Hand-over after my visit to a toy retailer's buyer.

They want a tracked toy robot with guns, for children from three years: a robot figure holding two pistols, on a tank hull. Once switched on, it drives about the room by itself, flashes green lights that show from the front and both sides, and plays gunfire until it is switched off. They have no self-driving figure at this price.

What they ask for:

- **Volume:** 100,000 a year.
- **Size:** 170 mm tall, to match their other figures. The box leaves 150 mm of length and 115 mm of width, however the arms are posed.
- **Mass:** 350 g at most, without cells.
- **Supply:** three AA cells (IEC LR6, up to 14.5 x 50.5 mm), 4.5 V. Four hours of play on a set, drawing 1.6 W at most.
- **Driving:** 0.15 to 0.25 m/s on hard indoor floors. When it runs into a wall or a chair leg it must get away by itself, with no remote control.
- **Arms:** a child aims each one by hand, from 20° below level to 45° above, and it stays there.
- **Safety:** ASTM F963. Anything a child can grasp takes 70 N for ten seconds, and the rest takes a 30 N thumb. The cells can be reached only with a tool, and whatever holds their door shut must not get lost when it is open.
- **Cost:** 4.00 euros ex works, without cells and box.

On our side: we are a toy factory with a toolroom, moulding, spraying and hand assembly. Within a day's drive we have suppliers for castings, extrusions, turned and pressed metal, wire goods, rubber, blown and formed plastics, textiles, small motors, and circuit boards with their programming.

# The design

**What the room and the child ask**

I allow 296 g for the toy and 70 g for its cells, so 3.6 N stands on the floor. There are four load cases: rolling, pushing against a wall, being held fast with the motor on, and a child's 70 N pull. The worst pull is sideways at a muzzle, 82 mm ahead of the shoulder.

**Getting off a wall with one motor**

| Layout | Needs | Verdict |
|---|---|---|
| Running tracks, a motor for each | two motors and gear trains, bump switches, logic | adds to the cost; moving cleats can pinch fingers |
| Fixed drive axle that reverses on a bump | one motor, a switch, reversing electronics | backs out along the same line unless it is also steered |
| Driven wheels in a swivelling turret | one motor, one mitre pair | chosen |

An upright spindle drives the axle through equal mitre gears. The torque that turns the axle also tries to swivel the turret. I take 1.5 N on the nose (an estimate) and a tyre friction of 0.6.

- Rolling needs about 0.05 x 3.6 N x 8 mm = 1.4 mN m. To swivel, the tyres would have to scrub: 0.6 x 1.5 N x 11.7 mm = 10.5 mN m. The turret keeps its heading and the hull trails behind.
- Blocked, the tyres slip at 0.6 x 1.5 N x 8 mm = 7.2 mN m. The turret's dry pads resist with 0.2 x 1.5 N x 14.2 mm = 4.3 mN m, so the turret swings until the wheels find a way out.

Both wheels are fast on the axle; if they could turn apart, the turret would yaw by rolling. Below a tyre friction of about 0.36 the escape fails, hence the soft tyres.

**Thirty to one under a low deck**

At 0.2 m/s, 16 mm tyres turn at 239 rpm. A size 130 motor runs at 6,500 rpm under its rated load of 0.7 mN m. A reduction of 32/8 x 30/10 x 30/12 = 30 gives 217 rpm and 0.18 m/s. Rolling asks only 1.4 / (30 x 0.6) = 0.08 mN m of the motor, which stalls at 2.7. It then turns at 6,500 x (2.7 - 0.08) / (2.7 - 0.7) = 8,500 rpm, and the toy runs at about 0.24 m/s.

Upright, the motor and its shaft need 34 mm, but gearbox floor and deck are 22 mm apart. It therefore lies across the hull and drives a crown gear.

At 60% efficiency the spindle gets 0.7 x 30 x 0.6 = 12.6 mN m at rated load, more than the tyres can hold. At stall it gets 48.6 mN m. That loads the mitre teeth to about 23 MPa, which acetal bears, so there is no slip clutch. The stall current of 0.6 A trips the motor's own 0.5 A fuse. On cells down to 3.6 V it is only 0.48 A, so a fuse that trips lower must be found.

The steel shafts run in moulded bores with 0.15 of play. The turret rocks on two narrow pads, so both wheels carry alike.

**Tracks for show, cells across**

The tracks are part of the hull halves, which part at the tracks' centre line, 27.5 mm up. The cleats draw from the mould without slides and clear the floor by 11.3 mm. Two free 14 mm wheels carry the rear.

Lengthwise, the cell bay would take 59 of the 60 mm between tail and gearbox and leave no room for the door's screws. The cells lie crosswise.

**Arms that stay aimed and stay on**

A stub that snaps in from outside can be pulled out again. I trap a flange of 19 mm behind a 16.5 mm bore as the torso halves close. The side pull bends the 14 mm stub, bored 6.4, with 70 N x 82 mm = 5.7 N m: 5,740 / 258 mm³ = 22 MPa, against about 42 for ABS. Its corners are drawn sharp, which raises that; they need radii. A 12 mm stub would see 5,740 / 156 mm³ = 37 MPa, which is too close where a break leaves a child with a jagged stump.

The same pull twists the upper arm with 5.5 N m. As one closed tube it sees 5,500 / (2 x 230 x 1.5) = 8 MPa; as two open shells it would see over 100. Five pegs and the screw bosses therefore key the seam. Each peg holds about 13 mm of it: 5,500 / (2 x 230) x 13 / 4.5 mm² = 35 MPa in shear, against about 25 for ABS. This is the weakest place, and needs stouter pegs or glue.

An O-ring squeezed by a sixth holds the aim. The arm, about 24 g, needs less than 0.24 N x 82 mm = 20 mN m. I expect about 130 from the ring.

**Light, noise and leads**

Five lamps light the chest, shoulders and track windows. A chest board carries a sound chip with its program in mask ROM. One slide switch cuts everything. The motor stays in the hull, so no wire enters the turret. Shoulder leads pass through the hollow stubs.

Motor and speaker have three-way plugs, the harness four-way, cells and wired lamps two-way. On the switch board the cells' plug therefore also fits a lamp's socket, and the final test must catch a swap, which bypasses fuse and switch. The cells need a five-way plug.

**Pieces, materials and processes**

At 100,000 a year every plastic piece earns a mould. Windows, fins, domes and pistol halves serve both sides from one tool.

| Pieces | Material | Process and what it asks |
|---|---|---|
| Hulls, door, torso, fins, helmet, visor, arms | ABS | moulded; mostly 1.5 walls, 1° draft |
| Chest frame, pistols | ABS | moulded and sprayed, glue faces bare |
| Track windows, domes | PS | moulded; cheaper than polycarbonate; gates on hidden edges |
| Gearbox case, motor pinion, middle and mitre gears | acetal | moulded; teeth and bore in one tool half |
| Turret, crown and spindle gears | PA6 | moulded; runs against acetal |
| Wheels; tyres | PP; TPE | moulded; tyre stretched over a ridge |
| Spindle, axle | steel C10C | headed wire, nickel-plated |
| Contacts; cell springs | steel DC01; spring steel | stamped; coiled |
| Boards | FR4 | bought-in assembly |

The mitre pair is acetal on acetal and relies on grease; if it wears, one gear must become PA6. Motor, switch, fuses, speaker, lamps, plugs, pins, O-rings and screws are bought. All 34 screws have one thread, 2.3 mm.

**Closing it up and getting back in**

1. Turret and gearbox become one unit, with the motor in it.
2. Arms close round pistols and domes, and the helmet round its visor.
3. The torso front lies face down and takes board, arms, fins and head; the back closes it.
4. The torso is screwed to the upper hull. Contacts, gearbox, switch board, wheels and windows go into the lower one.
5. The leads are plugged in, and six screws close the hull.

The deck's screws enter the torso front only, so the back comes off alone. A nylon washer on each door screw keeps it in the door.

**Check against the brief**

| Target | Verdict |
|---|---|
| 170 tall, within 150 x 115 mm | met: 170 tall, 134 x 104 at the arms' longest reach |
| 350 g | about 296 g; to be weighed |
| Three LR6 cells | met: 14.75 mm of height, and 4 mm left for the spring at the longest cell |
| 1.6 W | 4.5 V x (0.15 + 0.13 + 0.04 A) = 1.4 W rolling; missed at a wall (motor 0.2 A, 1.7 W) and held fast (0.6 A, 3.5 W until the fuse trips). The speaker must draw less, and the buyer say whether a stall counts; to be tested |
| Four hours | needs 1.3 Ah, so alkaline cells; to be tested |
| 0.15 to 0.25 m/s | about 0.24 at 4.5 V, less as cells empty; fresh ones at 4.8 V could just pass 0.25, which asks for a slower motor winding; to be tested, first on fresh cells |
| Gets off walls | 7.2 against 4.3 mN m; to be tested, first on polished floors |
| Arms -20° to +45° | met: -23° to +50°; holding torque to be tested |
| Lights and gunfire | lamps on front and both sides, speaker in the back; the chip's program to be tested |
| 70 N and 30 N | missed on paper at the arm's pegs; once they are changed, to be tested; upper-arm seam and shoulder stubs first, then the PS windows |
| Cells behind a tool, nothing lost | met: three tabs, two captive screws |
| Rest of ASTM F963 | not shown: drops, loudness, paint and stalled-motor heat to be tested |
| 4.00 euros | not costed: quotes and assembly time must be added up before release; served by one motor, no sensors, moulded gears, PS windows and shared tools |

design.py (build123d, millimetres) builds the pieces and their assembly, and ends with product, the parts list, where each made piece names the folder of its shop programs. Its other words: bodies: what moves as one, the first standing still; joins: how the copies of a body hold; joints: a tree, each at 0 in the pose drawn; stops: copies that meet at the end of a range; couples: gears, screws, belts and cables; followers: pushed along until they touch; rolls: how it runs on the floor; cables: drawn only; order: each copy with the way it comes from, and how far; show: about six seconds of the product at work; along: threaded on before the wire is fixed; pushed: stays until it is moved on; yearly: how many are made in a year; spec: the ratings, loads, sizes and flows of such a product; turn: leaves its place by turning; drives: what moves each axis; tools: tool points with their payload. Part 1 of 4:

FILE: design.py
"""Battery toy robot with two pistols on a dummy-track hull, with a bump-and-go drive.

X is forward, Y the robot's left, Z up. Heights are above the floor.
"""
import functools
import math

from build123d import *


# Mouldings and screws
WALL = 1.5
THIN = 1.2  # wall of small pieces and ribs
DRAFT = 1.0
RIB_DRAFT = 0.6
PLAY = 0.1
SCREW_D = 2.3  # thread-forming screw for plastics
SCREW_LONG, SCREW_SHORT = 8, 6
HEAD_SUNK, TIP_ROOM = 2, 0.6  # depth of a shallow well, and the room under a screw's tip
PILOT_D, CLEAR_D, WELL_D = 1.75, 2.5, 5.0
DEEP_PILOT_D = 1.65  # at the end of a hole that cores its boss far past the screw's tip
BOSS_D, SUNK_D = 4.6, 7.4
SPIGOT, GUIDE = 1.0, 7  # a boss enters its sunk boss so far, and so far where it guides a large shell home
SHAFT_D, RUN_D, PRESS_D = 2.0, 2.15, 1.94  # steel shafts, and their running and pressed bores
SHOULDER_D = 2.5  # of the shafts, where a pressed gear stops

# Hull and dummy tracks
FLOOR, SEAM, DECK, PLINTH, POD_TOP = 13, 27.5, 42, 44, 45
POD_IN, POD_OUT, POD_Y = 28.5, 49.3, 38.7
TRACK_X, BAND_R, CLEAT_R = 47.5, 14.5, 16.2
CLEAT_PITCH, CLEAT_W, CLEAT_STEP = 5.3, 2.8, 21
SLAB_X = 53.5
NOSE_X = 44  # centre of the nose's curve
TAIL_X, TAIL_R = -60.5, 3.5
HOOD_W = 20
HOOD = [(21, 36), (32, 44.5), (53.5, 40.6), (58.2, 34.6), (59.8, SEAM)]  # foot, crest, brow, and two points of the curve
HOOD_BAND, HOOD_BAND_H = 2.4, 0.8
HATCH = (36, 51.5, 13, 2)  # from, to, half width, height
HATCH_KNOBS = [(45.5, 0, 5, 0.5), (40.5, 8, 3.2, 0.6), (40.5, -8, 3.2, 0.6)]
NOSE_PANEL_W, NOSE_PANEL_TOP, NOSE_CREASE = 12, 39, 38
NOSE_RIBS = [(18, 20.4), (23, 25.4)]
TRAY = (-50.5, 53, 6.6, 0.7)  # the plate on each pod: from, to, half width, height
TRAY_BLOCKS = [(-49.5, -22, 5.7, 0.6), (-48.5, -35, 2.6, 1.6), (-38, -35.5, 5, 1.9), (-17, -4, 5, 0.7)]
TRAY_KNOBS = [(-28.5, 3.4, 1.8), (-10, 5.5, 1.8), (-10, 3.6, 2.8)]
CANNON_BOX = [(-1.5, 19, 5.4, 48.7), (0, 18, 4.3, 49.6), (2.5, 17, 3, 50.6), (7, 16, 0.9, 52.3)]
CANNON_GAP = 3.3
CANNON_BARREL = [(18, 1.7), (46, 1.7), (46.3, 2.3), (50, 2.3), (51.3, 1.4)]
CANNON_RINGS, CANNON_RING_PITCH = 6, 2
MISSILE = [(8, 2.2), (11, 3.7), (14.5, 3.7), (15, 4), (38, 4), (38.4, 3.7), (38.8, 4), (44, 3.7), (48.5, 2.9), (51.5, 1.8), (52.7, 0.8)]
MISSILE_FIN = [(12.5, 48), (23.5, 48), (23, 50.5), (19.5, 54.3), (12.7, 54.3)]
MISSILE_NOZZLE = (-1, 9, 2, 2)
HULL_SCREWS = [((x, side * y), seat) for x, y, seat in ((44, 35, 31), (-24, 35, 31), (-53.5, 9, 29)) for side in (1, -1)]  # place and seat
FLOOR_SCREW_SEAT = FLOOR + HEAD_SUNK  # of the door's and the gearbox's screws
FLOOR_SEAT_TOP = FLOOR_SCREW_SEAT + THIN

# Track windows
WINDOW_Y, WINDOW_T = 41.2, 1.8
WINDOW_R = BAND_R - WALL - 0.15
WINDOW_LIP, WINDOW_BACKING, GROOVE_RIB = 0.9, 2.7, 1.1  # how far the ribs lap a window outside and inside, and their thickness
BIG_STAR, SMALL_STAR = (14, 9.2, 11.4, 2.2), (12, 6, 7.8, 1.8)  # teeth, root radius, tip radius, height
STAR_RING, STAR_HUB = 6.7, 3.6

# Battery bay for three IEC LR6 (AA) cells
CELL_D, CELL_L, CELL_PITCH, CELL_Z = 14.3, 50.3, 15, 22
BAY_X, BAY_L, BAY_W, BAY_ROOF = -26, 22.7, 28, 29.5  # middle, half length, half width, roof
CONTACT_T, CONTACT_W, CONTACT_H, CONTACT_SLOT = 0.4, 12.4, 12.5, 0.6
CONTACT_TAG, DIMPLE, CONTACT_HOLE = (3, 6.5), (2.4, 0.7), 1.6  # width and length; diameter and height; solder and pilot hole
CONTACT_TOP = BAY_ROOF - CELL_Z - PLAY
TAG_BEND = (CONTACT_TOP + 1.05, 0.4, 60)  # where a tag is bent over the roof, its inner radius and its angle
END_PLATE, BRIDGE_PLATE = (CONTACT_W, [0]), (CONTACT_W + CELL_PITCH, [-CELL_PITCH / 2, CELL_PITCH / 2])  # width, places of the dimples
SPRING_D, SPRING_WIRE, SPRING_COILS, SPRING_FREE = 4.9, 0.5, 3, 6.5
SPRING_FITTED = 2 * (BAY_W - CONTACT_T) - DIMPLE[1] - CELL_L
DOOR_SCREW_X, DOOR_HOLD_Y, DOOR_EAR, DOOR_GAP = -52.2, 21.5, 4, 0.15  # a screw at each rear corner; a tab at each front corner, and one between
DOOR_SCREWS = [(DOOR_SCREW_X, side * DOOR_HOLD_Y) for side in (1, -1)]
DOOR_SCREW_L, KEEPER_BORE, KEEPER_D, KEEPER_T = 12, 1.9, 4.5, 0.4  # a washer grips each screw's thread, and keeps it in the door
KEEPER_POCKET_D, KEEPER_TRAVEL = 4.8, 4.4  # the washer travels with its screw until the thread is out of the hull
KEEPER_TOP = FLOOR_SEAT_TOP + KEEPER_TRAVEL + KEEPER_T
DOOR_TABS, DOOR_TAB_W, DOOR_TAB_L = (DOOR_HOLD_Y, 0, -DOOR_HOLD_Y), 7, 3
DOOR_RIM, DOOR_RAIL, DOOR_RIB = 17.7, 16.6, 19  # tops of the ribs behind the cells, at their ends and between them
COMB_AT, COMB_PITCH, COMB_TOP = (-16, 12), 2.4, 35  # the comb on the bay's roof that grips the leads which cross the hull

# Rear wheels
REAR_X, REAR_Y, REAR_D, REAR_W = -40.5, 34.8, 14, 4
REAR_PIN_L = 8
LUG_R, LUG_T = 3.4, 3.1

# Turret
TURRET_X, TURRET_R, GUARD_R, GUARD_LOW = 25, 16, 19, 8
TURRET_LOW, TURRET_TOP = 2.5, 15
WHEEL_D, WHEEL_W, WHEEL_Y = 16, 3.8, 9.7
RIM_D, RIM_RIDGE, TYRE_BORE, TYRE_W = 12.6, 0.4, 12.1, 3.6  # the tyre is stretched by 4%
TREAD_Z = WHEEL_W - TYRE_W / 2
AXLE_Z = WHEEL_D / 2
NOTCH_X, NOTCH_Y = 8.8, 9.5
TURRET_SCREW_X, JOURNAL_D, JOURNAL_LOW = 10, 5, TURRET_TOP + 0.4
# Both wheels are fast on the axle, so the turret keeps its heading while they grip (10 mN m or more), and the hull trails in behind it.
# When the toy is blocked they slip, and the spindle swivels the turret (7 mN m or more) against the 4.3 mN m of two dry pads.
# The pads carry the nose's 1.5 N, and are narrow, so that the turret rocks on them and loads both wheels alike
DRAG_PAD = (13.2, 15.2, 0.6)  # from, to, half width

# Torso. Its outlines are (y, z) on the seam; its facets are three corners (ahead of the seam, y, z).
TORSO_X, SHOULDER_Z = -12.5, 104.3
CHEST_W, CHEST_TOP = 27.7, 121.5
WAIST = [(24.6, PLINTH), (22.7, 72)]
BELLY = [(25, 67.5), (25.8, 84)]
RIBS = [(26.2, 79), (26.6, 96)]
CHEST = [(CHEST_W, 91), (CHEST_W, 119.3), (26, CHEST_TOP)]
COLLAR = [(17, 116), (26.4, 116), (26.4, 131), (21, 131), (17.4, 122)]
BUCKLE = [(11.3, PLINTH), (6.8, 61.3)]
BROW = [(11, 104), (7.5, 121.4)]
APRON = [(6.7, 67.6), (11, 87)]
BELT, BELT_H = [(24, 73.2), (24, 74.8)], 0.7  # round the back
FRONT_FACETS = {
    "waist": [((27, 0, 44), (27, 9, 44), (26, 0, 67)), ((27, 13, 44), (19, 23, 44), (26, 12, 67))],
    "belly": [((28, 0, 67), (28, 9, 67), (28, 0, 80)), ((28, 11, 67), (17, 24, 67), (28, 12, 80))],
    "ribs": [((28, 0, 79), (28, 9, 79), (28, 0, 91)), ((28, 12, 79), (17, 26, 79), (28, 14, 91))],
    "chest": [((23.5, 10, 121), (17, 26, 120), (28.5, 10, 110)), ((28.5, 10, 110), (22.5, 26, 110), (29, 10, 100)),
              ((29, 10, 100), (23, 26, 102), (27.5, 10, 91)), ((23, 25, 110), (14, 27.7, 110), (23, 25, 91)),
              ((28.5, 0, 91), (28.5, 9, 91), (28.5, 0, 110)), ((28.5, 0, 110), (28.5, 9, 110), (23.5, 0, 121))],
    "collar": [((8.5, 17, 131), (8.5, 26, 131), (11.5, 17, 121))],
    "buckle": [((31, 0, 44), (31, 9, 44), (32, 0, 61))],
    "brow": [((30.6, 0, 110), (30.6, 9, 110), (24.8, 0, 122)), ((30.6, 0, 104), (30.6, 9, 104), (30.6, 0, 110))],
    "apron": [((30.6, 0, 80), (30.6, 9, 80), (29.2, 0, 68)), ((30.6, 0, 80), (30.6, 9, 80), (30.6, 0, 87))],
}
BACK_FACETS = {
    "waist": [((-26, 0, 44), (-26, 9, 44), (-21.5, 0, 67)), ((-26, 20, 44), (-22, 24, 44), (-21.5, 19, 67))],
    "belly": [((-28, 0, 67), (-28, 9, 67), (-28.5, 0, 80)), ((-28, 22.5, 67), (-26, 24.5, 67), (-28.5, 23, 80))],
    "ribs": [((-30, 0, 79), (-30, 9, 79), (-33, 0, 118)), ((-30, 24, 79), (-28, 26, 79), (-33, 24, 118))],
    "chest": [((-30, 0, 79), (-30, 9, 79), (-33, 0, 118)), ((-30, 24, 79), (-28, 26, 79), (-33, 24, 118)),
              ((-33, 0, 117.5), (-33, 9, 117.5), (-27, 0, 121))],
    "collar": [((-9, 17, 131), (-9, 26, 131), (-11.5, 17, 121))],
}
EYE_Z, EYE_R, EYE_RING_R, EYE_FACE, EYE_APEX = 95, 14.2, 16.7, 30.6, 41.5  # the chest dome and its ring
CHEST_VENT, CHEST_LOUVRES = [(10.8, 119.2), (24, 117.6), (11.8, 112)], [(113.6, 15), (115.1, 18.3), (116.6, 21.5)]  # height and outer end of each louvre
JEWEL = [(15, 104.5), (17, 107.6), (22.5, 108.8), (24.8, 107), (22.5, 103.8), (17.5, 102.8)]
PECTORAL = [(15.5, 99), (25, 101.5), (25, 110), (12.5, 110)]
BOOMERANG = [(19, 95.5), (25.3, 98.3), (25.3, 93), (22.5, 90.5), (21.5, 83.5), (20.3, 83.5), (18.5, 90)]
DIAMOND = [(11.5, 81.5), (16, 88.5), (19, 82), (17, 79.5)]
BROW_WINDOW = [(6, 111.6), (4.4, 119)]
APRON_WINDOW = [(4.1, 70.6), (6.4, 78.2)]
GRILLE, GRILLE_BARS = [(9.4, 45.4), (5.7, 59.4)], 10
COLLAR_VENT = [(19, 122.6), (25.2, 122.6), (25.2, 129.8), (21.8, 129.8)]
FRAME_PEGS = [(side * 6.4, EYE_Z + way * 15) for way in (1, -1) for side in (1, -1)]
TORSO_SCREWS = [(side * y, z) for y, z in ((14.5, 114.2), (14, 57)) for side in (1, -1)]
TORSO_SCREW_SEAT = 8
FOOT_SCREW_X, FOOT_SCREW_Y = 4.5, 13  # both screws go into the front half, so that the back comes off alone
FOOT_SCREWS = [(TORSO_X + FOOT_SCREW_X, side * FOOT_SCREW_Y) for side in (1, -1)]
FOOT_PILOT, FOOT_RIB = PLINTH - WALL + SCREW_LONG + TIP_ROOM, 38.5  # the end of their holes, and the underside of the deck's ribs
FOOT_HOLE = 17  # the way of the harness and its plug
NECK_KEY, NECK_FLANGE, NECK_FLANGE_T = 8, CHEST_TOP - WALL - 2 * PLAY, 2.4  # half width of the neck's square spigot; top and thickness of the plate that closes it
SPEAKER_Z, SPEAKER_SEAT, SPEAKER_D = 97, -27.5, 28
SPEAKER_SLOTS = [(-7.5, 14), (-4.5, 19), (-1.5, 21), (1.5, 21), (4.5, 19), (7.5, 14)]
EYE_CATCH = (2.3, 1.3, 2.3)  # at each side of the dome: half height, width, and how far it stands ahead of the rim
EYE_SEAT, EYE_EAR_TIP = 20, 22.3  # where the dome's ears lie, and how far they reach

# Shoulder fins, from the middle of the torso
FIN_TOP, FIN_TIP, FIN_ROOT, FIN_LOW = 125.7, 48.5, CHEST_W, 114
FIN_L, FIN_FLARE = 13, 22  # half length at the top, and the gussets' slope
FIN_PAD = (29.5, 41.5, 8, 3.2)
FIN_MARK = [(30.5, 122.5), (40.5, 123), (32.3, 118.6)]
FIN_EDGE = [(FIN_ROOT + 1.5, FIN_LOW), (FIN_TIP - 1.8, FIN_TOP - WALL - 0.1), (FIN_TIP + 1, FIN_TOP - 0.9)]  # the gussets' lower edge
FIN_LIP, FIN_WALL = (6.5, 123.4), 1  # half length and underside of the thick middle of the roof; the wall at the root
FIN_PLUG, FIN_PLUG_LOW = 5.6, 118.4  # half length and underside of the plug that passes the torso's wall
FIN_SADDLE, FIN_SADDLE_T, FIN_FOOT = 8, 2.6, 116.3  # half length and thickness of the saddle inside; foot of saddle and root wall
FIN_SEAT = COLLAR[1][0] - WALL - 0.14  # the face in the torso on which the saddle bears
FIN_RIBS, FIN_RIB_T = (-4.8, -1.6, 1.6, 4.8), 1.5
FIN_KNEE = [(FIN_ROOT + FIN_WALL, 119.3), (30.2, 120.9), (31.2, 121.5), (33, 121.7), (38, 121.9), (42.5, FIN_LIP[1] + PLAY)]  # their lower edge, just clear of the arm

# Shoulder joint, as distances from the middle of the robot
STUB_D, STUB_BORE, STUB_END = 14, 6.4, 18
STUB_FLANGE = (22.8, 25.8, 19)  # from, to, diameter
STUB_COLLAR = (CHEST_W + 0.15, 23.4)
STUB_BEARING = (18.7, 20.4, 10)  # from, to, top above the axis
STUB_SHELF = SHOULDER_Z - STUB_FLANGE[2] / 2 - 0.9  # top of the rib that closes the bearing's box from below, and lies on the chest's ledge
SHELF_TONGUE = (20.7, 25.5, 3)  # from, to, length; it keys the torso's seam
STUB_BRACES = [(0, 20), (90, 20), (180, 20), (276, 27)]  # angle and reach of the ribs behind the stub
FRICTION_Y, FRICTION_CORD, FRICTION_BORE = 26.9, 1.5, 16.5  # an O-ring 14 x 1.5, squeezed by a sixth
STOP_R, STOP_T = 11.5, 2  # radius of the sector on the flange, and the thickness of the ribs that it meets
ARM_LOW, ARM_HIGH = -23, 50  # just short of the track pod and of the fin
RIGHT_POSE, LEFT_POSE = 20, -4

# Helmet
HELMET_Z, HELMET_R, HELMET_LOW, HELMET_LOW_R = 144, 20.2, 129.3, 18.4
NECK_R = 15
THROAT = (5.5, 1)  # half width and height of the keel down the neck's front
NECK_WALL = 2.1  # of the spigot
CREST = [(5.3, 156), (3.6, 170)]
CREST_FACETS = {1: [((12.6, 0, 161), (12.6, 3, 161), (8.5, 0, 170))], -1: [((-11.5, 0, 161), (-11.5, 3, 161), (-9, 0, 170))]}
EAR = [(14, 130), (23.4, 135), (23.4, 145.4), (14, 150.5)]
EAR_L, EAR_END = 9.2, 22
VISOR = [(0, 145.4), (7, 142.2), (10, 142), (15, 144.2), (14.3, 151.7), (10, 153.7), (5, 154.9), (0, 155.3)]
VISOR_SUNK = 0.6
VISOR_FLANGE, VISOR_BACK = [(13.5, 142.8), (15.8, 143.4), (15, 152.6), (10.4, 154.9), (2, 156.4)], 8.6
CHEEK_RIBS = [(144, 21, 53), (140.2, 20.6, 48), (136.3, 20.1, 42)]  # height, and the radius and angle from straight ahead of each tip
NAPE_PLATE = (10, 145.5, 154, 0.9)  # half width, from, to, height
MASK = [(7.8, 129.5), (10, 141.8)]
MASK_FACETS = [((19.3, 0, 130), (19.3, 3, 130), (20.4, 0, 142)), ((19.3, 3.6, 130), (17.6, 7.8, 130), (20.4, 4.4, 142))]
SNOUT = [(2.4, 132.3), (3.3, 140.8)]
NOSE = [(0, 139.8), (6.8, 141.8), (0, 145.2)]
MASK_VENTS = [(6, 132), (6.5, 135.6), (7, 139.2)]
HEAD_SCREWS = [(8.5, 135.5), (-8.5, 135.5)]
HEAD_SCREW_SEAT, HEAD_PIN_Z = 3, 161

# Arms. Outlines are (forward, up) from the shoulder; depths are outward from the arm's seam.
ARM_Y, ARM_OUT, ARM_IN = 36.5, 10.2, 7.5
PAULDRON = [(-14.8, -17.2), (18.5, -15.3), (17.6, 2.7), (7, 14.8), (-7.8, 14.8), (-16.3, -1)]
PAULDRON_CAP = [(-6.5, 13.6), (6.5, 13.6), (5.5, 16), (-5.5, 16)]
ELBOW, ELBOW_R, ELBOW_RINGS = (3, -29.5), 10.2, (7.8, 4.4, 3)
ELBOW_GUARD = (11.6, 5.5, [(-10, -26), (-10, -43), (9.5, -43), (7, -37)])  # radius, half width, and the corner that it covers
UPPER_ARM = [(-7, -29.5), (13.5, -29.5), (14, -11), (-7.8, -11)]
FOREARM = [(3, -38.6), (40, -36), (38.8, -16.8), (32, -17.2), (3, -19.8)]
FOREARM_RIB, FOREARM_RIB_W = [(18.5, -18.9), (37, -17.4), (35.8, -15.9), (19.5, -17.2)], 4.2
FOREARM_PANEL = [(12, -35.2), (21.5, -34), (35.3, -31.6), (34.3, -22.6), (12, -22.4)]
PANEL_SLOTS = [-25.7, -29.3, -32.8]
INNER_PANEL = [(19, -34), (30, -33), (31.5, -31.5), (31.5, -24.5), (30, -23), (19, -23)]
FIST = [(34, -33.6), (58.5, -33.4), (58.5, -17.6), (34, -17.6)]
FIST_W, FINGER_PITCH, FINGER_FROM, FINGER_TO = 6, 4, 52, 60.8
HAND_PLATE = [(43.5, -29.3), (51.5, -28.8), (51.5, -22.3), (43.5, -22.6)]
THUMB = [(42.5, -21.5), (49, -23), (52.5, -24), (53, -19), (50, -17.8), (43.5, -18.8)]
TRIGGER = [(47.2, -19), (54.8, -19), (52.8, -11.4), (47.2, -11.4)]
FIST_SCREW = (45.5, -26.8)
FIST_RIBS = (40.4, 51, 56.6)  # they bear on the pistol's grip from both sides
ARM_SCREWS = [ELBOW, (11.3, -9.2), (-11.3, -9.2)]
ARM_PEGS = [(-4.6, -22), (14.2, -21.6), (14.2, -35.1), (14.7, 2.1), (-6.3, 12.1)]  # they key the seam, so that both shells twist as one tube
ARM_PEG, PEG_BOSS, PEG_ROOT = (2.4, 3), 4.4, 3.6  # diameter and length; the boss that takes it, and the post that it stands on
ARM_SCREW_SEAT = -3.4
ARM_SPINE = (11, 12.8, -39, -9.2)  # a rib that carries the upper arm's front wall on into forearm and pauldron
LAMP_R, LAMP_H = 10.4, 5.4  # the shoulder dome
LAMP_STUDS = (8, 7.5, 1)  # number, radius of their ring, diameter
LAMP_FLANGE, LAMP_POSTS = 11.3, (0, 135, 250)
LAMP_KEY = 2  # a rib in the arm, which enters a notch in the flange and keeps the dome from turning

# Pistols, in the arm's frame
PISTOL = [(39.2, -17.5), (47.1, -17.5), (47.1, -11.3), (52.9, -11.3), (54.5, -17.5), (60, -17.5), (60, -7.5), (57.5, -5.6), (41, -5.6), (38.8, -8)]
PISTOL_W = 3.2
PISTOL_HUMP = [(42, -7), (55.5, -7), (55, -2), (43.8, -2.4)]
HUMP_GROOVES = (49.4, 51.2)
PISTOL_SLIDE = [(41.5, -10), (53, -10), (53, -6.2), (41.5, -6.2)]
MAGAZINE, MAGAZINE_W = [(59, -16.3), (71.5, -16), (72.8, -14.8), (72.8, -8), (59, -8)], 2.6
MAGAZINE_RIBS = [(63.5, -13), (65.5, -13), (69, -15.2), (70.6, -14.8)]  # place and foot
BARREL_Z = -7.2
BARREL = [(59, 2.9), (60.6, 2.9), (61, 3.2), (62, 3.2), (62.4, 2.9), (71.4, 2.9), (71.8, 3.2), (73.4, 3.2), (74, 2.6), (75.8, 2.6), (76.4, 2.25),
          (77.6, 2.25), (78.4, 2.8), (79.6, 3.2), (82, 3.2)]
MUZZLE_SLOT = (2, 0.6)  # depth, half width
SIGHT = (70, -3.4, 2.8, 2.4)  # place, diameter, half length
GRIP = [(39.6, -11), (56.8, -11), (56.8, -29.5), (55.3, -31), (39.6, -31)]  # it fills the fist, and runs on behind the trigger finger
GRIP_W = 1.8
GRIP_NECKS, GRIP_NECK_LOW, GRIP_NECK_W = [(39.6, 46.8), (54.8, 56.8)], -20, 2.6  # the stout parts that pass the fist's wall
PISTOL_PEGS = [(44, -13.5), (66, -13)]

# Gearbox: 32/8 x 30/10 x 30/12 = 30 to 1, then a mitre pair in the turret
MODULE, PRESSURE, BACKLASH, SHIFT = 0.5, 20, 0.05, 0.3  # backlash: off each gear's teeth
MOTOR_TEETH, CROWN_TEETH, CROWN_PINION, MIDDLE_TEETH, MIDDLE_PINION, SPINDLE_TEETH = 8, 32, 10, 30, 12, 30
RATIO = CROWN_TEETH / MOTOR_TEETH * MIDDLE_TEETH / CROWN_PINION * SPINDLE_TEETH / MIDDLE_PINION
CROWN_FACE, CROWN_TOP = (7.7, 8.7), 1.65  # the teeth's radii, and their top below the motor's axis
CROWN_FLOAT, CROWN_BACKING = 0.15, 0.08  # its end play, and the gap to the rib that backs its rim under the pinion
MITRE_TEETH, MITRE_MODULE, MITRE_PRESSURE, MITRE_RIM = 10, 0.9, 25, 4.45  # the teeth bear 23 MPa when the motor stalls
MITRE_TOE, MITRE_HEEL, MITRE_HUB = 2.4, 4.6, 5.4  # heights from the cone's apex
MIDDLE_ANGLE = 252
SPINDLE_AT = (TURRET_X, 0)
CLOSED_UP = 0.05  # off each centre distance, since the play on the shafts lets the gears part
MIDDLE_REACH = MODULE * (MIDDLE_PINION + SPINDLE_TEETH) / 2 - CLOSED_UP
MIDDLE_AT = (TURRET_X + MIDDLE_REACH * math.cos(math.radians(MIDDLE_ANGLE)), MIDDLE_REACH * math.sin(math.radians(MIDDLE_ANGLE)))
CROWN_AT = (MIDDLE_AT[0] - MODULE * (CROWN_PINION + MIDDLE_TEETH) / 2 + CLOSED_UP, MIDDLE_AT[1])
CASE = [(0, -13.1), (7.3, -20.8), (26, -20.8), (35, -9), (35, 6), (23.6, 14), (23.6, 29.5), (0, 29.5)]
CASE_WALL, CASE_LOW, CASE_PLATE_R = 1.3, 17, GUARD_R - 0.5
CASE_BOSSES = [(27.6, 22.5), (31, -21)]
GEAR_LOW, GEAR_W, MIDDLE_Z, MIDDLE_W, MIDDLE_TOP = 19.1, 2.5, 22.2, 2.2, 25
CROWN_LOW, CROWN_Z, CROWN_DISC = 21.9, 25.4, 1.5
MOTOR_Z, MOTOR_Y = 29.7, 3  # its axis, and its front face
MOTOR_D, MOTOR_FLATS, MOTOR_L, MOTOR_BOSS, MOTOR_SHAFT_L, MOTOR_TAG_X = 20.1, 15.1, 25, 6.1, 9, 6.6  # size 130
MOTOR_RPM, MOTOR_RATED, MOTOR_STALL, GEARING_YIELD = 6500, 0.0007, 0.0027, 0.6  # loaded speed and N m at 4.5 V
MOTOR_RIBS = (10.5, 19.5)
PINION_Y, PINION_W, PINION_BORE = 0.3, 3.6, 1.96
PIN_L = 16
SHAFT_BOSS_D, GATE_ROOM_D, GATE_ROOM = 5.2, 3.6, 0.6  # the cover's bosses, and the recess in each that clears the gate on its gear's hub
GEAR_PINS = [(CROWN_AT, CROWN_LOW - 0.02, 18.2), (MIDDLE_AT, GEAR_LOW - PLAY, 17.5)]  # place, the boss that the gear rests on, the pin's foot
SPINDLE_LOW, SPINDLE_L = AXLE_Z + MITRE_TOE, 24
SHAFT_R, POINT = SHAFT_D / 2, 0.25
SPINDLE_STEP = (MITRE_HUB - MITRE_TOE, GEAR_LOW - SPINDLE_LOW)  # its journal, between the two gears
AXLE_END = WHEEL_Y + WHEEL_W  # both wheels are pressed on flush with its ends
AXLE_STEP = (-MITRE_TOE, MITRE_TOE)

# Electrics
LED_D, LED_FLANGE, LED_H, LED_PITCH, LED_LEGS = 5, 5.8, 8.6, 2.54, 4
LED_SEAT = LED_D + 2 * PLAY
POD_LED_Y = 36.6
BOARD_W, BOARD_L, BOARD_T, BOARD_CORNER, BOARD_HOLES = 22, 47, 1.6, 2, 39
PLUG_PITCH = 2  # JST PH. Speaker and motor take three ways with the middle one empty, so that no lamp's plug changes places with theirs
SOCKETS = {"J1": (0, -11.5, 4), "J2": (1, 11.5, 3), "J3": (-6, 5.5, 2), "J4": (6, 5.5, 2)}  # place on the board, and ways
# The switch board lies in the hull, beside the gearbox. Its places are measured from the switch, which hangs under it
SWITCH_AT, SWITCH_BODY, SWITCH_LEVER, SWITCH_TRAVEL = (18.5, -26), (12.7, 6.9, 8), (4, 3, 4), 4
SWITCH_PINS, SWITCH_HOLE_D = [(x, 0) for x in (-4.7, 0, 4.7)], 1.6
POWER_Z = FLOOR + WALL + PLAY + SWITCH_BODY[2]
POWER_OUTLINE = [(-14, -13.5), (21, -13.5), (21, 1.2), (10, 1.2), (7.6, 3.6), (-14, 3.6)]
POWER_HOLES = [(-10.5, 0), (17, -2.5)]
POWER_SOCKETS = {"J1": (10.3, -3.7, 2), "J2": (-9, -9.7, 3), "J3": (1, -9.7, 4), "J4": (10, -9.7, 2), "J5": (17, -9.7, 2)}  # cells, motor, torso, right and left lamp
FUSES = {"F1": (4.3, -4), "F2": (-3, -4)}  # of the whole rail, and of the motor
WIRE_D = 0.9  # 28 AWG


# Drafted features. Each is drawn on a plane, between two heights along that plane's normal.
TOP, FRONT, SIDE = Plane.XY, Plane.YZ, Plane.XZ


def lean(height, draft):
    return abs(height) * math.tan(math.radians(draft))


def polar(radius, degrees, centre=(0, 0)):
    return centre[0] + radius * math.cos(math.radians(degrees)), centre[1] + radius * math.sin(math.radians(degrees))


def oblong(x0, x1, y0, y1):
    return [(x0, y0), (x1, y0), (x1, y1), (x0, y1)]


def flipped(points, side=-1):
    return [(side * a, b) for a, b in points]


def whole(half):
    """The symmetric outline of which this is one side."""
    return half + [p for p in flipped(half[::-1]) if p[0]]


def shrunk(points, by):
    """The outline with every side moved inward."""
    corners = [Vector(p) for p in points]
    turn = math.copysign(1, sum(a.cross(b).Z for a, b in zip(corners, corners[1:] + corners[:1])))
    normals = [Vector(0, 0, turn).cross(b - a).normalized() for a, b in zip(corners, corners[1:] + corners[:1])]
    moved = [p + (m + n) * (by / (1 + m.dot(n))) for p, m, n in zip(corners, normals[-1:] + normals, normals)]
    return [(p.X, p.Y) for p in moved]


def stack(plane, *levels):
    """A ruled loft through (height, outline) levels."""
    return Solid.make_loft([Wire.make_polygon([plane.from_local_coords((*p, h)) for p in points]) for h, points in levels], ruled=True)


def pad(plane, points, root, tip, draft=DRAFT):
    """The outline at its root, narrowing toward its tip."""
    return stack(plane, (root, points), (tip, shrunk(points, lean(tip - root, draft))))


def rib(plane, points, tip, root, draft=RIB_DRAFT):
    """The outline at its tip, widening toward its root."""
    return pad(plane, points, tip, root, -draft)


def bevelled(plane, points, height, bevel, inset=0, root=0):
    """A drafted pad whose top edge is bevelled by (across, down); with an inset, the room inside it."""
    way, outline = math.copysign(1, height), shrunk(points, inset)
    knee = height - way * (bevel[1] + inset / 2)
    side = lean(knee - root, DRAFT)
    return stack(plane, (root, outline), (knee, shrunk(outline, side)), (height - way * inset, shrunk(outline, side + bevel[0] * (1 - inset / 2 / bevel[1]))))


def turned(plane, at, profile):
    """A body of revolution about the plane's normal, from its closed (radius, height) profile."""
    points = [plane.from_local_coords((at[0] + r, at[1], h)) for r, h in profile]
    return Solid.revolve(Face(Wire.make_polygon(points)), 360, Axis(plane.from_local_coords(at), plane.z_dir))


def post(plane, at, d, tip, root, draft=RIB_DRAFT):
    """A round post of diameter d at its tip."""
    return turned(plane, at, [(0, tip), (d / 2, tip), (d / 2 + lean(root - tip, draft), root), (0, root)])


def bore(plane, at, mouth, end, d, draft=0):
    """A cored hole with a lead-in at its mouth, of diameter d at its end."""
    way, r = math.copysign(1, end - mouth), d / 2 + lean(end - mouth, draft)
    return turned(plane, at, [(0, mouth - way), (r + 0.3, mouth - way), (r + 0.3, mouth), (r, mouth + way * 0.4), (d / 2, end), (0, end)])


def pilot(plane, at, mouth, end, d=PILOT_D):
    """The hole in which a screw forms its thread."""
    return bore(plane, at, mouth, end, d, RIB_DRAFT)


def well(plane, at, seat, out):
    """The counterbore in which a screw's head lies."""
    return post(plane, at, WELL_D, seat, out)


def sunk_boss(plane, at, seat, root, deep=SPIGOT):
    """The tube round a counterbore, with a socket for the mating boss."""
    way = math.copysign(1, seat - root)
    return post(plane, at, SUNK_D, seat + way * (WALL + deep), root)


def socket(plane, at, seat, way, deep=SPIGOT):
    """The screw's way through a sunk boss, and the socket beyond it. A deep one has a funnel for a mouth."""
    floor, r = seat + way * WALL, BOSS_D / 2 + PLAY
    flank = [(r + 0.1, deep - 1.5), (r + 0.7, deep + 0.1)] if deep > SPIGOT else [(r + 0.2, deep + 0.5)]
    return turned(plane, at, [(0, seat - way), (CLEAR_D / 2, seat - way), (CLEAR_D / 2, floor), (r, floor), *[(a, floor + way * h) for a, h in flank], (0, floor + way * flank[-1][1])])


def facet(corners, side=1):
    """The plane through three corners, facing away from the seam."""
    a, b, c = (Vector(x, side * y, z) for x, y, z in corners)
    normal = (b - a).cross(c - a)
    return Plane(a, z_dir=normal * math.copysign(1, normal.X * a.X))


def armour(outline, facets, inset=0, draft=DRAFT):
    """An outline on the seam, drawn out along X and closed by facets on both sides."""
    reach = max((c[0] for corners in facets for c in corners), key=abs)
    solid = pad(FRONT, shrunk(outline, inset), 0, reach + math.copysign(3, reach), draft)
    for corners in facets:
        for side in (1, -1) if abs(facet(corners).z_dir.Y) > 1e-6 else (1,):
            solid = solid.split(facet(corners, side).offset(-inset), Keep.BOTTOM)
    return solid


def relief(face, points, high, low, bevel=0.3, side=1):
    """A plate on a facet, or a recess in it: its (y, z) outline at level low, bevelled toward level high."""
    plane = facet(face, side)
    o, n = plane.origin, plane.z_dir
    rings = [[(o.X + (level - n.Y * (y - o.Y) - n.Z * (z - o.Z)) / n.X, y, z) for y, z in shrunk(flipped(points, side), by)] for level, by in ((low, 0), (high, bevel))]
    return Solid.make_loft([Wire.make_polygon(ring) for ring in rings], ruled=True)


def cap(plane, at, radius, base, height):
    """A spherical cap."""
    ball = (radius**2 + height**2) / (2 * abs(height))
    half = math.atan2(radius, ball - abs(height)) / 2
    spot = lambda r, h: plane.from_local_coords((at[0] + r, at[1], h))
    middle = spot(ball * math.sin(half), base + height - math.copysign(ball * (1 - math.cos(half)), height))
    arc = Edge.make_three_point_arc(spot(radius, base), middle, spot(0, base + height))
    rim = Wire([Edge.make_line(spot(0, base), spot(radius, base)), arc, Edge.make_line(spot(0, base + height), spot(0, base))])
    return Solid.revolve(Face(rim), 360, Axis(spot(0, 0), plane.z_dir))


def half_round(profile, at, axis_turn):
    """Half of a turned body that lies along X, from its (x, radius) profile; it rises from the plane turned by axis_turn about X."""
    points = [(profile[0][0], 0), *profile, (profile[-1][0], 0)]
    return Location(at, (axis_turn, 0, 0)) * Solid.revolve(Face(Wire.make_polygon(points)), 180, Axis.X)


# Hull
def across(profile, y0, y1, way, draft=DRAFT):
    """A side profile drawn across from y0 to y1, with both flanks drafted away from the seam."""
    solid = Solid.extrude(Pos(0, y0 - 1, 0) * profile, (0, y1 - y0 + 2, 0))
    for y, out in ((y0, -1), (y1, 1)):
        solid = solid.split(Plane((0, y, SEAM), z_dir=(0, out, way * lean(1, draft))), Keep.BOTTOM)
    return solid


def band_profile(way, radius):
    with BuildSketch(SIDE) as profile:
        with Locations((0, SEAM)):
            SlotCenterToCenter(2 * TRACK_X, 2 * radius)
        with Locations((0, SEAM - way * 20)):
            Rectangle(200, 40, mode=Mode.SUBTRACT)
    return profile.sketch.face()


def track_outline(radius):
    with BuildSketch(SIDE) as profile:
        with Locations((0, SEAM)):
            SlotCenterToCenter(2 * TRACK_X, 2 * radius)
    return profile.sketch.wire()


def belly_profile(way, inset):
    r, tail = BAND_R - inset, TAIL_X + inset
    with BuildSketch(SIDE) as profile:
        with BuildLine():
            RadiusArc((NOSE_X + r, SEAM), (NOSE_X, SEAM + way * r), -way * r)
            Line((NOSE_X, SEAM + way * r), (tail + r, SEAM + way * r))
            RadiusArc((tail + r, SEAM + way * r), (tail, SEAM), -way * r)
            Line((tail, SEAM), (NOSE_X + r, SEAM))
        make_face()
    return profile.sketch.face()


def tail_profile(inset):
    # Between the pods the lower hull's tail is square, and takes the door's screws
    r, tail = BAND_R - inset, TAIL_X + inset
    with BuildSketch(SIDE) as profile:
        with BuildLine():
            FilletPolyline((BAY_X, SEAM - r), (tail + lean(r, 2), SEAM - r), (tail, SEAM), radius=TAIL_R - inset)
            Polyline((tail, SEAM), (BAY_X, SEAM), (BAY_X, SEAM - r))
        make_face()
    return profile.sketch.face()


def hood_profile(inset):
    foot, crest, brow, cheek = shrunk([*HOOD, (HOOD[-1][0], 0), (0, 0)], inset)[:4]
    with BuildSketch(SIDE) as profile:
        with BuildLine():
            Polyline((HOOD[-1][0] - inset, SEAM), (foot[0], SEAM), foot, crest, brow)
            ThreePointArc(brow, cheek, (HOOD[-1][0] - inset, SEAM))
        make_face()
    return profile.sketch.face()


def waist_plan(margin):
    (nose, corner), (tail, heel) = FRONT_FACETS["waist"], BACK_FACETS["waist"]
    half = [corner[0][:2], (corner[1][0] - 1, WAIST[0][0]), (heel[1][0], WAIST[0][0]), heel[0][:2]]
    return shrunk([(TORSO_X + x, y) for x, y in half] + [(TORSO_X + x, -y) for x, y in half[::-1]], -margin)


def on_pod(side, x0, x1, half):
    return oblong(x0, x1, side * POD_Y - half, side * POD_Y + half)


@functools.cache
def hull_skin(way, inset=0):
    """The outer form of the upper (1) or lower (-1) hull; with an inset, the room inside it."""
    with BuildPart() as skin:
        add(across(belly_profile(way, inset), -POD_Y, POD_Y, way))
        for side in (1, -1):
            y0, y1 = sorted((side * (POD_IN + inset), side * (POD_OUT - inset)))
            add(across(band_profile(way, BAND_R - inset), y0, y1, way))
            if way > 0:
                add(across(Face(Wire.make_polygon([(x, 0, z) for x, z in shrunk([(-SLAB_X - 0.4, 33), (SLAB_X + 0.4, 33), (SLAB_X, POD_TOP), (-SLAB_X, POD_TOP)], inset)])), y0, y1, way))
                add(pad(TOP, shrunk(on_pod(side, *TRAY[:3]), inset), POD_TOP - 2, POD_TOP + TRAY[3] - inset, 5))
        if way > 0:
            add(across(hood_profile(inset), inset - HOOD_W, HOOD_W - inset, way))
            add(pad(TOP, waist_plan(3.2 - inset), DECK - 2, PLINTH - inset, 10))
            x0, x1, half, top = CANNON_BOX[0]
            add(pad(TOP, shrunk(on_pod(-1, x0, x1, half), inset), POD_TOP - 2, top - inset, 3))
        else:
            add(across(tail_profile(inset), inset - POD_IN - WALL, POD_IN + WALL - inset, way))
    return skin.part


def window_opening(way, side):
    return Solid.extrude(Pos(0, side * (WINDOW_Y - 2), 0) * band_profile(way, BAND_R - WALL), (0, side * 12, 0))


def cleats(way):
    # The cleats of both tracks. Their flanks toward the seam are upright, so that the mould draws off
    inner, half = BAND_R - WALL / 2, math.degrees(CLEAT_W / 2 / CLEAT_R)
    outlines = []
    for angle in range(0, 90 if way < 0 else 50, CLEAT_STEP):
        low, high = polar(CLEAT_R, max(angle - half, 0)), polar(CLEAT_R, angle + half)
        drop = max(low[1] - 3.5, 0)
        foot = [(low[0] + lean(low[1] - drop, 2), drop)] if angle else []
        root = polar(inner, angle + half + 2)
        back = polar(inner, math.degrees(math.atan2(drop, foot[0][0]))) if angle else (inner, 0)
        if angle > 50:
            foot, back = [], (low[0] + 0.15, math.sqrt(inner**2 - min(low[0] + 0.15, inner)**2))
            root = (high[0] - 0.4, math.sqrt(inner**2 - (high[0] - 0.4)**2))
        outlines += [[(end * (TRACK_X + x), z) for x, z in [back, *foot, low, high, root]] for end in (1, -1)]
    if way < 0:
        count = int(TRACK_X / CLEAT_PITCH)
        for k in range(-count, count + 1):
            x = k * CLEAT_PITCH
            outlines.append([(x - CLEAT_W / 2 - 0.2, inner), (x + CLEAT_W / 2 + 0.2, inner), (x + CLEAT_W / 2, CLEAT_R), (x - CLEAT_W / 2, CLEAT_R)])
    flank = lambda y, points, out: Wire.make_polygon([(x, y - out * lean(z, DRAFT), SEAM + way * z) for x, z in points])
    return [Solid.make_loft([flank(side * POD_IN, p, -side), flank(side * POD_OUT, p, side)], ruled=True) for p in outlines for side in (1, -1)]


def hood_trim():
    """Bands, hatch and nose panel."""
    crest, brow = HOOD[1], HOOD[2]
    slope = math.degrees(math.atan2(crest[1] - brow[1], brow[0] - crest[0]))
    lid = Plane((crest[0], 0, crest[1]), x_dir=(brow[0] - crest[0], 0, brow[1] - crest[1]), z_dir=(crest[1] - brow[1], 0, brow[0] - crest[0]))
    x0, x1, half, high = HATCH
    raised = hood_profile(-HOOD_BAND_H)
    with BuildPart() as trim:
        add([across(raised, *sorted((side * (HOOD_W - HOOD_BAND), side * HOOD_W)), 1) for side in (1, -1)])
        add(across(raised, -NOSE_PANEL_W, NOSE_PANEL_W, 1, 3) & pad(TOP, oblong(50, 70, -20, 20), SEAM, NOSE_PANEL_TOP, 0))
        add(across(hood_profile(-HOOD_BAND_H / 2), 1 - HOOD_W, HOOD_W - 1, 1) & pad(TOP, oblong(50, 70, -20, 20), SEAM, NOSE_CREASE, 0))
        add(pad(lid, oblong(brow[0] - crest[0] - 1.6, brow[0] - crest[0] + 0.5, 1 - HOOD_W, HOOD_W - 1), -1, HOOD_BAND_H - 0.1, slope + 3))
        add(pad(lid, oblong(x0 - crest[0], x1 - crest[0], -half - 1, half + 1), -1, high, slope + 12))
        add([post(lid, (x - crest[0], y), d, high + h, high - 0.5, slope + 12) for x, y, d, h in HATCH_KNOBS])
    return trim.part


def pod_trim():
    # The fittings on both pods. The twin cannon on the right and the missile on the left are half rounds
    base = POD_TOP + TRAY[3]
    parts = []
    for side in (1, -1):
        parts += [pad(TOP, on_pod(side, x0, x1, half), base - 0.5, base + h, 5) for x0, x1, half, h in TRAY_BLOCKS]
        parts += [post(TOP, (x, side * POD_Y), d, base + h, base - 0.5, 8) for x, d, h in TRAY_KNOBS]
    parts += [pad(TOP, on_pod(-1, x0, x1, half), CANNON_BOX[0][3] - 0.5, top, 3) for x0, x1, half, top in CANNON_BOX[1:]]
    x0, r = CANNON_BARREL[0]
    rings = [(x0 + 1.5 + k * CANNON_RING_PITCH + dx, r + dr) for k in range(CANNON_RINGS) for dx, dr in ((0, 0), (0.3, 0.6), (1.1, 0.6), (1.4, 0))]
    parts += [half_round([CANNON_BARREL[0], *rings, *CANNON_BARREL[1:]], (0, -POD_Y + y, base), 0) for y in (CANNON_GAP, -CANNON_GAP)]
    parts += [half_round(MISSILE, (0, POD_Y, base), 0)]
    parts.append(pad(TOP, on_pod(1, *MISSILE_NOZZLE[:3]), base - 0.5, base + MISSILE_NOZZLE[3], 5))
    blade = lambda out: Wire.make_polygon([(x, POD_Y + out * (0.85 - lean(z - MISSILE_FIN[0][1], 2)), z) for x, z in MISSILE_FIN])
    parts.append(Solid.make_loft([blade(-1), blade(1)], ruled=True))
    parts.append(pad(TOP, [(x, POD_Y + side * y) for side in (1, -1) for x, y in [(12.5, 6), (19.5, 6), (23.5, 3)][::side]], base - 0.5, base + 0.8, 5))
    return parts


def window_ribs(way, side):
    """The groove that holds a window all round its edge. Both ribs have a lead-in."""
    slack, ribs = PLAY + lean(WINDOW_R, RIB_DRAFT), []
    for face, out, lap in ((WINDOW_Y - slack, -1, WINDOW_BACKING), (WINDOW_Y + WINDOW_T + slack, 1, WINDOW_LIP)):
        plate = rib(TOP, oblong(-2 * TRACK_X, 2 * TRACK_X, side * face, side * (face + out * GROOVE_RIB)), SEAM, SEAM + way * (CANNON_BOX[0][3] - SEAM))
        rims = [Pos(0, side * (face + out * y), 0) * track_outline(WINDOW_R - lap + ease) for y, ease in ((-0.3, 0.6), (0.4, 0), (GROOVE_RIB + 0.5, 0))]
        ribs.append(plate - Solid.make_loft(rims, ruled=True))
    return ribs


def wheel_fork(side):
    # Holds a rear wheel's pin down in its lugs; its root is joined to the pod's wall and to the window's rib
    y, tip, knee = side * REAR_Y, REAR_D / 2 + SHAFT_D / 2 + 0.05, FLOOR + WALL + 1
    near, far = REAR_W / 2 + 0.55, REAR_PIN_L / 2 - 0.1
    parts = [rib(TOP, oblong(REAR_X - 0.6, REAR_X + 0.6, y - near - 0.5, y + near + 0.5), knee, POD_TOP)]
    for way, foot in ((side, SEAM + WINDOW_R - WINDOW_BACKING), (-side, DECK - WALL)):
        parts.append(rib(TOP, oblong(REAR_X - 0.85, REAR_X + 0.85, y + way * near, y + way * far), tip, knee + 1))
        parts.append(rib(TOP, oblong(REAR_X - 2.5, REAR_X + 2.5, y + way * (near - 0.15), y + way * (far + 0.15)), knee, POD_TOP))
        parts.append(rib(TOP, oblong(REAR_X - 2.5, REAR_X + 2.5, y + way * far, y + way * (far + THIN)), knee, POD_TOP).split(TOP.offset(foot), Keep.TOP))
    return parts


def foot_bed():
    # Follows the draft of both torso halves, so that they bear all over
    block = pad(TOP, waist_plan(-0.4), PLINTH - 0.5, PLINTH + 1)
    return [block.split(Plane((TORSO_X, 0, PLINTH), z_dir=(way * lean(1, DRAFT), 0, 1)), Keep.BOTTOM) for way in (1, -1)]


def foot_ribs():
    # Brace the deck round the harness's hole, and on both sides of the torso's screws
    ribs = [rib(TOP, oblong(x - THIN / 2, x + THIN / 2, -POD_IN - WALL, POD_IN + WALL), FOOT_RIB, PLINTH) for x in (FOOT_SCREWS[0][0] - 3.5, FOOT_SCREWS[0][0] + 3.5)]
    return [*ribs, post(TOP, (TORSO_X, 0), FOOT_HOLE - 0.3, FOOT_RIB, PLINTH)]


def make_upper_hull():
    with BuildPart() as room:
        add(hull_skin(1, WALL))
        add(pad(TOP, on_pod(1, MISSILE[1][0] + 1, MISSILE[7][0] + 1, 2.3), POD_TOP - 2, POD_TOP + 2.4, 12))  # cores the missile
        add(pad(TOP, oblong(HATCH[0] + 2, HATCH[1] - 3.5, 2 - HATCH[2], HATCH[2] - 2), 38, 41.8, 5))  # cores the hatch
        add([window_opening(1, side) for side in (1, -1)])
        add([post(TOP, at, BOSS_D, seat + WALL, POD_TOP + 3) for at, seat in HULL_SCREWS] + foot_ribs(), mode=Mode.SUBTRACT)
        add([r for side in (1, -1) for r in window_ribs(1, side)], mode=Mode.SUBTRACT)
    with BuildPart() as hull:
        add(hull_skin(1))
        add([*cleats(1), hood_trim(), *pod_trim()])
        add(post(TOP, (TORSO_X, 0), FOOT_HOLE - 2 * PLAY - 0.1, PLINTH + 3, PLINTH - 0.5))  # collar that centres the torso
        add(foot_bed())
        add(room.part, mode=Mode.SUBTRACT)
        add([part for side in (1, -1) for part in wheel_fork(side)])
        add([pilot(TOP, at, seat + WALL, POD_TOP - 1 if abs(at[1]) > POD_IN else seat + SCREW_LONG + TIP_ROOM) for at, seat in HULL_SCREWS], mode=Mode.SUBTRACT)
        add([post(TOP, at, CLEAR_D, PLINTH + 1, DECK - 1, 0) for at in FOOT_SCREWS], mode=Mode.SUBTRACT)
        add(post(TOP, (TORSO_X, 0), FOOT_HOLE - 3, PLINTH + 4, FOOT_RIB - 1), mode=Mode.SUBTRACT)
    return hull.part


CELLS_X = [BAY_X + k * CELL_PITCH for k in (1, 0, -1)]
CONTACTS = [(CELLS_X[0], -1, CONTACT_W), (BAY_X + CELL_PITCH / 2, 1, CONTACT_W + CELL_PITCH), (BAY_X - CELL_PITCH / 2, -1, CONTACT_W + CELL_PITCH), (CELLS_X[2], 1, CONTACT_W)]  # middle, end of the bay, width


def door_ear(at, root):
    x, y = at
    half = [(root, DOOR_EAR), (x - DOOR_EAR / 2, DOOR_EAR), (x - DOOR_EAR, DOOR_EAR / 2)]
    return [(a, y + b) for a, b in half] + [(a, y - b) for a, b in half[::-1]]


def door_outline(gap):
    x0, x1, y = BAY_X - BAY_L - DOOR_GAP, BAY_X + BAY_L + DOOR_GAP, BAY_W + DOOR_GAP
    return shrunk([(x0, -y), (x1, -y), (x1, y), (x0, y), *(p for at in DOOR_SCREWS for p in door_ear(at, x0))], gap)


def bay_plan(margin=0):
    return oblong(BAY_X - BAY_L - margin, BAY_X + BAY_L + margin, -BAY_W - margin, BAY_W + margin)


@functools.cache
def battery_bay():
    # The room for cells, contacts and door
    sill = FLOOR + WALL
    with BuildPart() as bay:
        add(rib(TOP, bay_plan(), BAY_ROOF, sill - 0.5, 0.55))
        for x, side, width in CONTACTS:
            add([rib(TOP, oblong(x + way * (width / 2 - 0.9), x + way * (width / 2 + 2.2), side * (BAY_W - CONTACT_SLOT - 1), side * (BAY_W + 1)), DOOR_RAIL + 0.2, BAY_ROOF + 1, 0.55) for way in (1, -1)], mode=Mode.SUBTRACT)
        add([rib(TOP, oblong(x - THIN / 2, x + THIN / 2, -14, 14), CELL_Z + 3.6, BAY_ROOF + 1, 2) for x in (BAY_X + CELL_PITCH / 2, BAY_X - CELL_PITCH / 2)], mode=Mode.SUBTRACT)
        add([rib(TOP, oblong(x - width / 2, x + width / 2, side * (BAY_W - CONTACT_SLOT), side * BAY_W), BAY_ROOF, sill - 0.5, 0.55) for x, side, width in CONTACTS])
        add([pad(TOP, door_outline(0), FLOOR - 1, sill, 0), *(pad(TOP, door_ear(at, BAY_X - BAY_L + 1), sill, FLOOR_SEAT_TOP) for at in DOOR_SCREWS)])
    return bay.part

def tab_windows():
    return [rib(TOP, oblong(BAY_X + BAY_L - 0.4, BAY_X + BAY_L + DOOR_TAB_L, y - DOOR_TAB_W / 2 - 0.3, y + DOOR_TAB_W / 2 + 0.3), FLOOR + WALL, BAY_ROOF + 3) for y in DOOR_TABS]


def wheel_lug(side, way):
    top = FLOOR + 0.5
    with BuildSketch(SIDE) as profile:
        with BuildLine():
            a, b = polar(LUG_R, 188, (REAR_X, REAR_D / 2)), polar(LUG_R, -8, (REAR_X, REAR_D / 2))
            ThreePointArc(a, (REAR_X, REAR_D / 2 - LUG_R), b)
            Polyline(b, (b[0] + lean(top - b[1], 8), top), (a[0] - lean(top - b[1], 8), top), a)
        make_face()
    inner = side * REAR_Y + way * (REAR_W / 2 + 0.05)
    return across(profile.sketch.face(), *sorted((inner, inner + way * (LUG_T + 0.7))), -1, RIB_DRAFT)


def pin_groove(side):
    # The groove in which a rear wheel's pin drops to the bottom of its lugs; its mouth is a funnel for the fork
    y, r, half, sill = side * REAR_Y, SHAFT_D / 2 + 0.05, REAR_PIN_L / 2 + 0.15, FLOOR + WALL
    foot = oblong(REAR_X - r, REAR_X + r, y - half, y + half)
    return stack(TOP, (REAR_D / 2 - r, foot), (sill - 0.7, shrunk(foot, -PLAY)), (sill + PLAY, shrunk(foot, -0.6)))


def wheel_slot(side):
    y, r, half = side * REAR_Y, REAR_D / 2 + 0.4, REAR_W / 2 + 0.2
    return pad(TOP, oblong(REAR_X - r, REAR_X + r, y - half, y + half), FLOOR - 2, FLOOR + 2, 0)


def guard_bore():
    return post(TOP, SPINDLE_AT, 2 * (TURRET_R + 1), CASE_LOW + 1, GUARD_LOW - 1)


def nose_ribs():
    with BuildSketch(SIDE) as profile:
        with BuildLine():
            r = BAND_R + 1.1
            ThreePointArc((NOSE_X + r, SEAM), polar(r, -22, (NOSE_X, SEAM)), polar(r - 0.6, -48, (NOSE_X, SEAM)))
            Polyline(polar(r - 0.6, -48, (NOSE_X, SEAM)), (NOSE_X + 6, SEAM - 10), (NOSE_X + 6, SEAM), (NOSE_X + r, SEAM))
        make_face()
    return [across(profile.sketch.face(), *sorted((side * y0, side * y1)), -1) for y0, y1 in NOSE_RIBS for side in (1, -1)]


def floor_well(at):
    """Sinks a screw's head into the underside."""
    return [well(TOP, at, FLOOR_SCREW_SEAT, FLOOR - 1), post(TOP, at, CLEAR_D, FLOOR_SEAT_TOP + 0.5, FLOOR, 0)]


def wire_comb():
    (x, y), half = COMB_AT, (COMB_PITCH - WIRE_D) / 2
    return [rib(TOP, oblong(x + (k - 2.5) * COMB_PITCH - half, x + (k - 2.5) * COMB_PITCH + half, y - WALL, y + WALL), COMB_TOP, BAY_ROOF + 1) for k in range(6)]


POWER_SCREWS = [(SWITCH_AT[0] + x, SWITCH_AT[1] + y) for x, y in POWER_HOLES]


def hull_spigot(at):
    """The four bosses in the pods guide the upper hull before its forks and grooves meet anything."""
    return GUIDE if abs(at[1]) > POD_IN else SPIGOT


def make_lower_hull():
    sill, door_pilot = FLOOR + WALL, FLOOR_SCREW_SEAT + DOOR_SCREW_L + TIP_ROOM
    (x, y), half = SWITCH_AT, (SWITCH_LEVER[0] + SWITCH_TRAVEL + 1) / 2
    with BuildPart() as room:
        add(hull_skin(-1, WALL))
        add([window_opening(-1, side) for side in (1, -1)])
        add([r for side in (1, -1) for r in window_ribs(-1, side)], mode=Mode.SUBTRACT)
        add([sunk_boss(TOP, at, seat, FLOOR, hull_spigot(at)) for at, seat in HULL_SCREWS], mode=Mode.SUBTRACT)
        add([rib(TOP, oblong(TAIL_X, BAY_X - BAY_L, at[1] - DOOR_EAR - THIN, at[1] + DOOR_EAR + THIN), FLOOR_SEAT_TOP + 2, FLOOR) for at in DOOR_SCREWS], mode=Mode.SUBTRACT)
    with BuildPart() as hull:
        add(hull_skin(-1))
        add([*cleats(-1), *nose_ribs(), *(wheel_lug(side, way) for side in (1, -1) for way in (1, -1))])
        add(post(TOP, SPINDLE_AT, 2 * GUARD_R - 0.4, GUARD_LOW, FLOOR + 0.5, 2))
        add(room.part, mode=Mode.SUBTRACT)
        add([sunk_boss(TOP, at, seat, SEAM - 1, hull_spigot(at)) for at, seat in HULL_SCREWS])
        add([rib(TOP, bay_plan(WALL - 0.1), BAY_ROOF + WALL, sill - 0.5), post(TOP, SPINDLE_AT, 2 * CASE_PLATE_R, CASE_LOW, sill - 0.5)])
        add([*(post(TOP, at, d, top, sill) for at in DOOR_SCREWS for d, top in ((SUNK_D, KEEPER_TOP + WALL), (BOSS_D, door_pilot + THIN))), *wire_comb()])
        add([post(TOP, at, BOSS_D, POWER_Z, sill - 0.5) for at in POWER_SCREWS] + [post(TOP, at, SUNK_D, FLOOR_SEAT_TOP, sill - 0.5) for at in CASE_BOSSES])
        add([battery_bay(), guard_bore(), wheel_slot(1), wheel_slot(-1)], mode=Mode.SUBTRACT)
        add([*tab_windows(), pin_groove(1), pin_groove(-1)], mode=Mode.SUBTRACT)
        add([pad(TOP, oblong(x - CONTACT_TAG[0] / 2 - 0.2, x + CONTACT_TAG[0] / 2 + 0.2, side * (BAY_W - 1.1), side * BAY_W), BAY_ROOF - 0.1, BAY_ROOF + 2, 0) for x, side, _ in CONTACTS], mode=Mode.SUBTRACT)
        add([cut for at, seat in HULL_SCREWS for cut in (well(TOP, at, seat, FLOOR - 3), socket(TOP, at, seat, 1, hull_spigot(at)))], mode=Mode.SUBTRACT)
        add([cut for at in DOOR_SCREWS for cut in (post(TOP, at, KEEPER_POCKET_D, KEEPER_TOP, sill), pilot(TOP, at, KEEPER_TOP, door_pilot))], mode=Mode.SUBTRACT)
        add([pilot(TOP, at, POWER_Z, sill) for at in POWER_SCREWS], mode=Mode.SUBTRACT)
        add([cut for at in CASE_BOSSES for cut in floor_well(at)], mode=Mode.SUBTRACT)
        add(pad(TOP, oblong(x - half, x + half, y - 2, y + 2), FLOOR - 0.5, sill + 0.5, 0), mode=Mode.SUBTRACT)
    return hull.part


def make_battery_door():
    # Three tabs and two captive screws hold it; ribs round and between the cells stiffen it
    sill, rear, front, end = FLOOR + WALL, BAY_X - BAY_L + 0.4, BAY_X + BAY_L, BAY_W - 0.3
    with BuildPart() as door:
        add(pad(TOP, door_outline(DOOR_GAP), sill, FLOOR, 3))
        add([pad(TOP, shrunk(door_ear(at, rear + THIN), DOOR_GAP), sill, FLOOR_SEAT_TOP, 5) for at in DOOR_SCREWS])
        for y in DOOR_TABS:
            add(pad(TOP, oblong(front - 2, front - 0.05, y - DOOR_TAB_W / 2, y + DOOR_TAB_W / 2), sill - 0.5, sill + 0.5, 0))
            add(pad(TOP, oblong(front - 2, front + DOOR_TAB_L - 0.3, y - DOOR_TAB_W / 2, y + DOOR_TAB_W / 2), sill + DOOR_GAP, sill + DOOR_GAP + THIN, 3))
        add([pad(TOP, oblong(rear, front - 0.4, side * (end - WALL), side * end), sill - 0.5, DOOR_RAIL) for side in (1, -1)])
        for x0, top in ((rear, DOOR_RIM), *((x - THIN / 2, DOOR_RIB) for x in (BAY_X - CELL_PITCH / 2, BAY_X + CELL_PITCH / 2))):
            add(pad(TOP, oblong(x0, x0 + THIN, WALL - end - PLAY, end - WALL + PLAY), sill - 0.5, top))
        add([pad(TOP, oblong(rear + 0.5, front - 3, y - 0.6, y + 0.6), sill - 0.5, CELL_Z - CELL_D / 2 - 0.1, 3) for y in (14, -14)])  # bear the cells
        add([pad(TOP, oblong(x, x + 1.2, -7, 7), FLOOR - 0.1, FLOOR + 0.4, 15) for x in range(-45, -37, 3)], mode=Mode.SUBTRACT)  # thumb grip
        add([cut for at in DOOR_SCREWS for cut in floor_well(at)], mode=Mode.SUBTRACT)
    return door.part


def star(x, teeth, root, tip):
    pitch = 360 / teeth
    return [polar(r, (k + t) * pitch, (x, 0)) for k in range(teeth) for r, t in ((root, -0.3), (tip, -0.16), (tip, 0.16), (root, 0.3))]
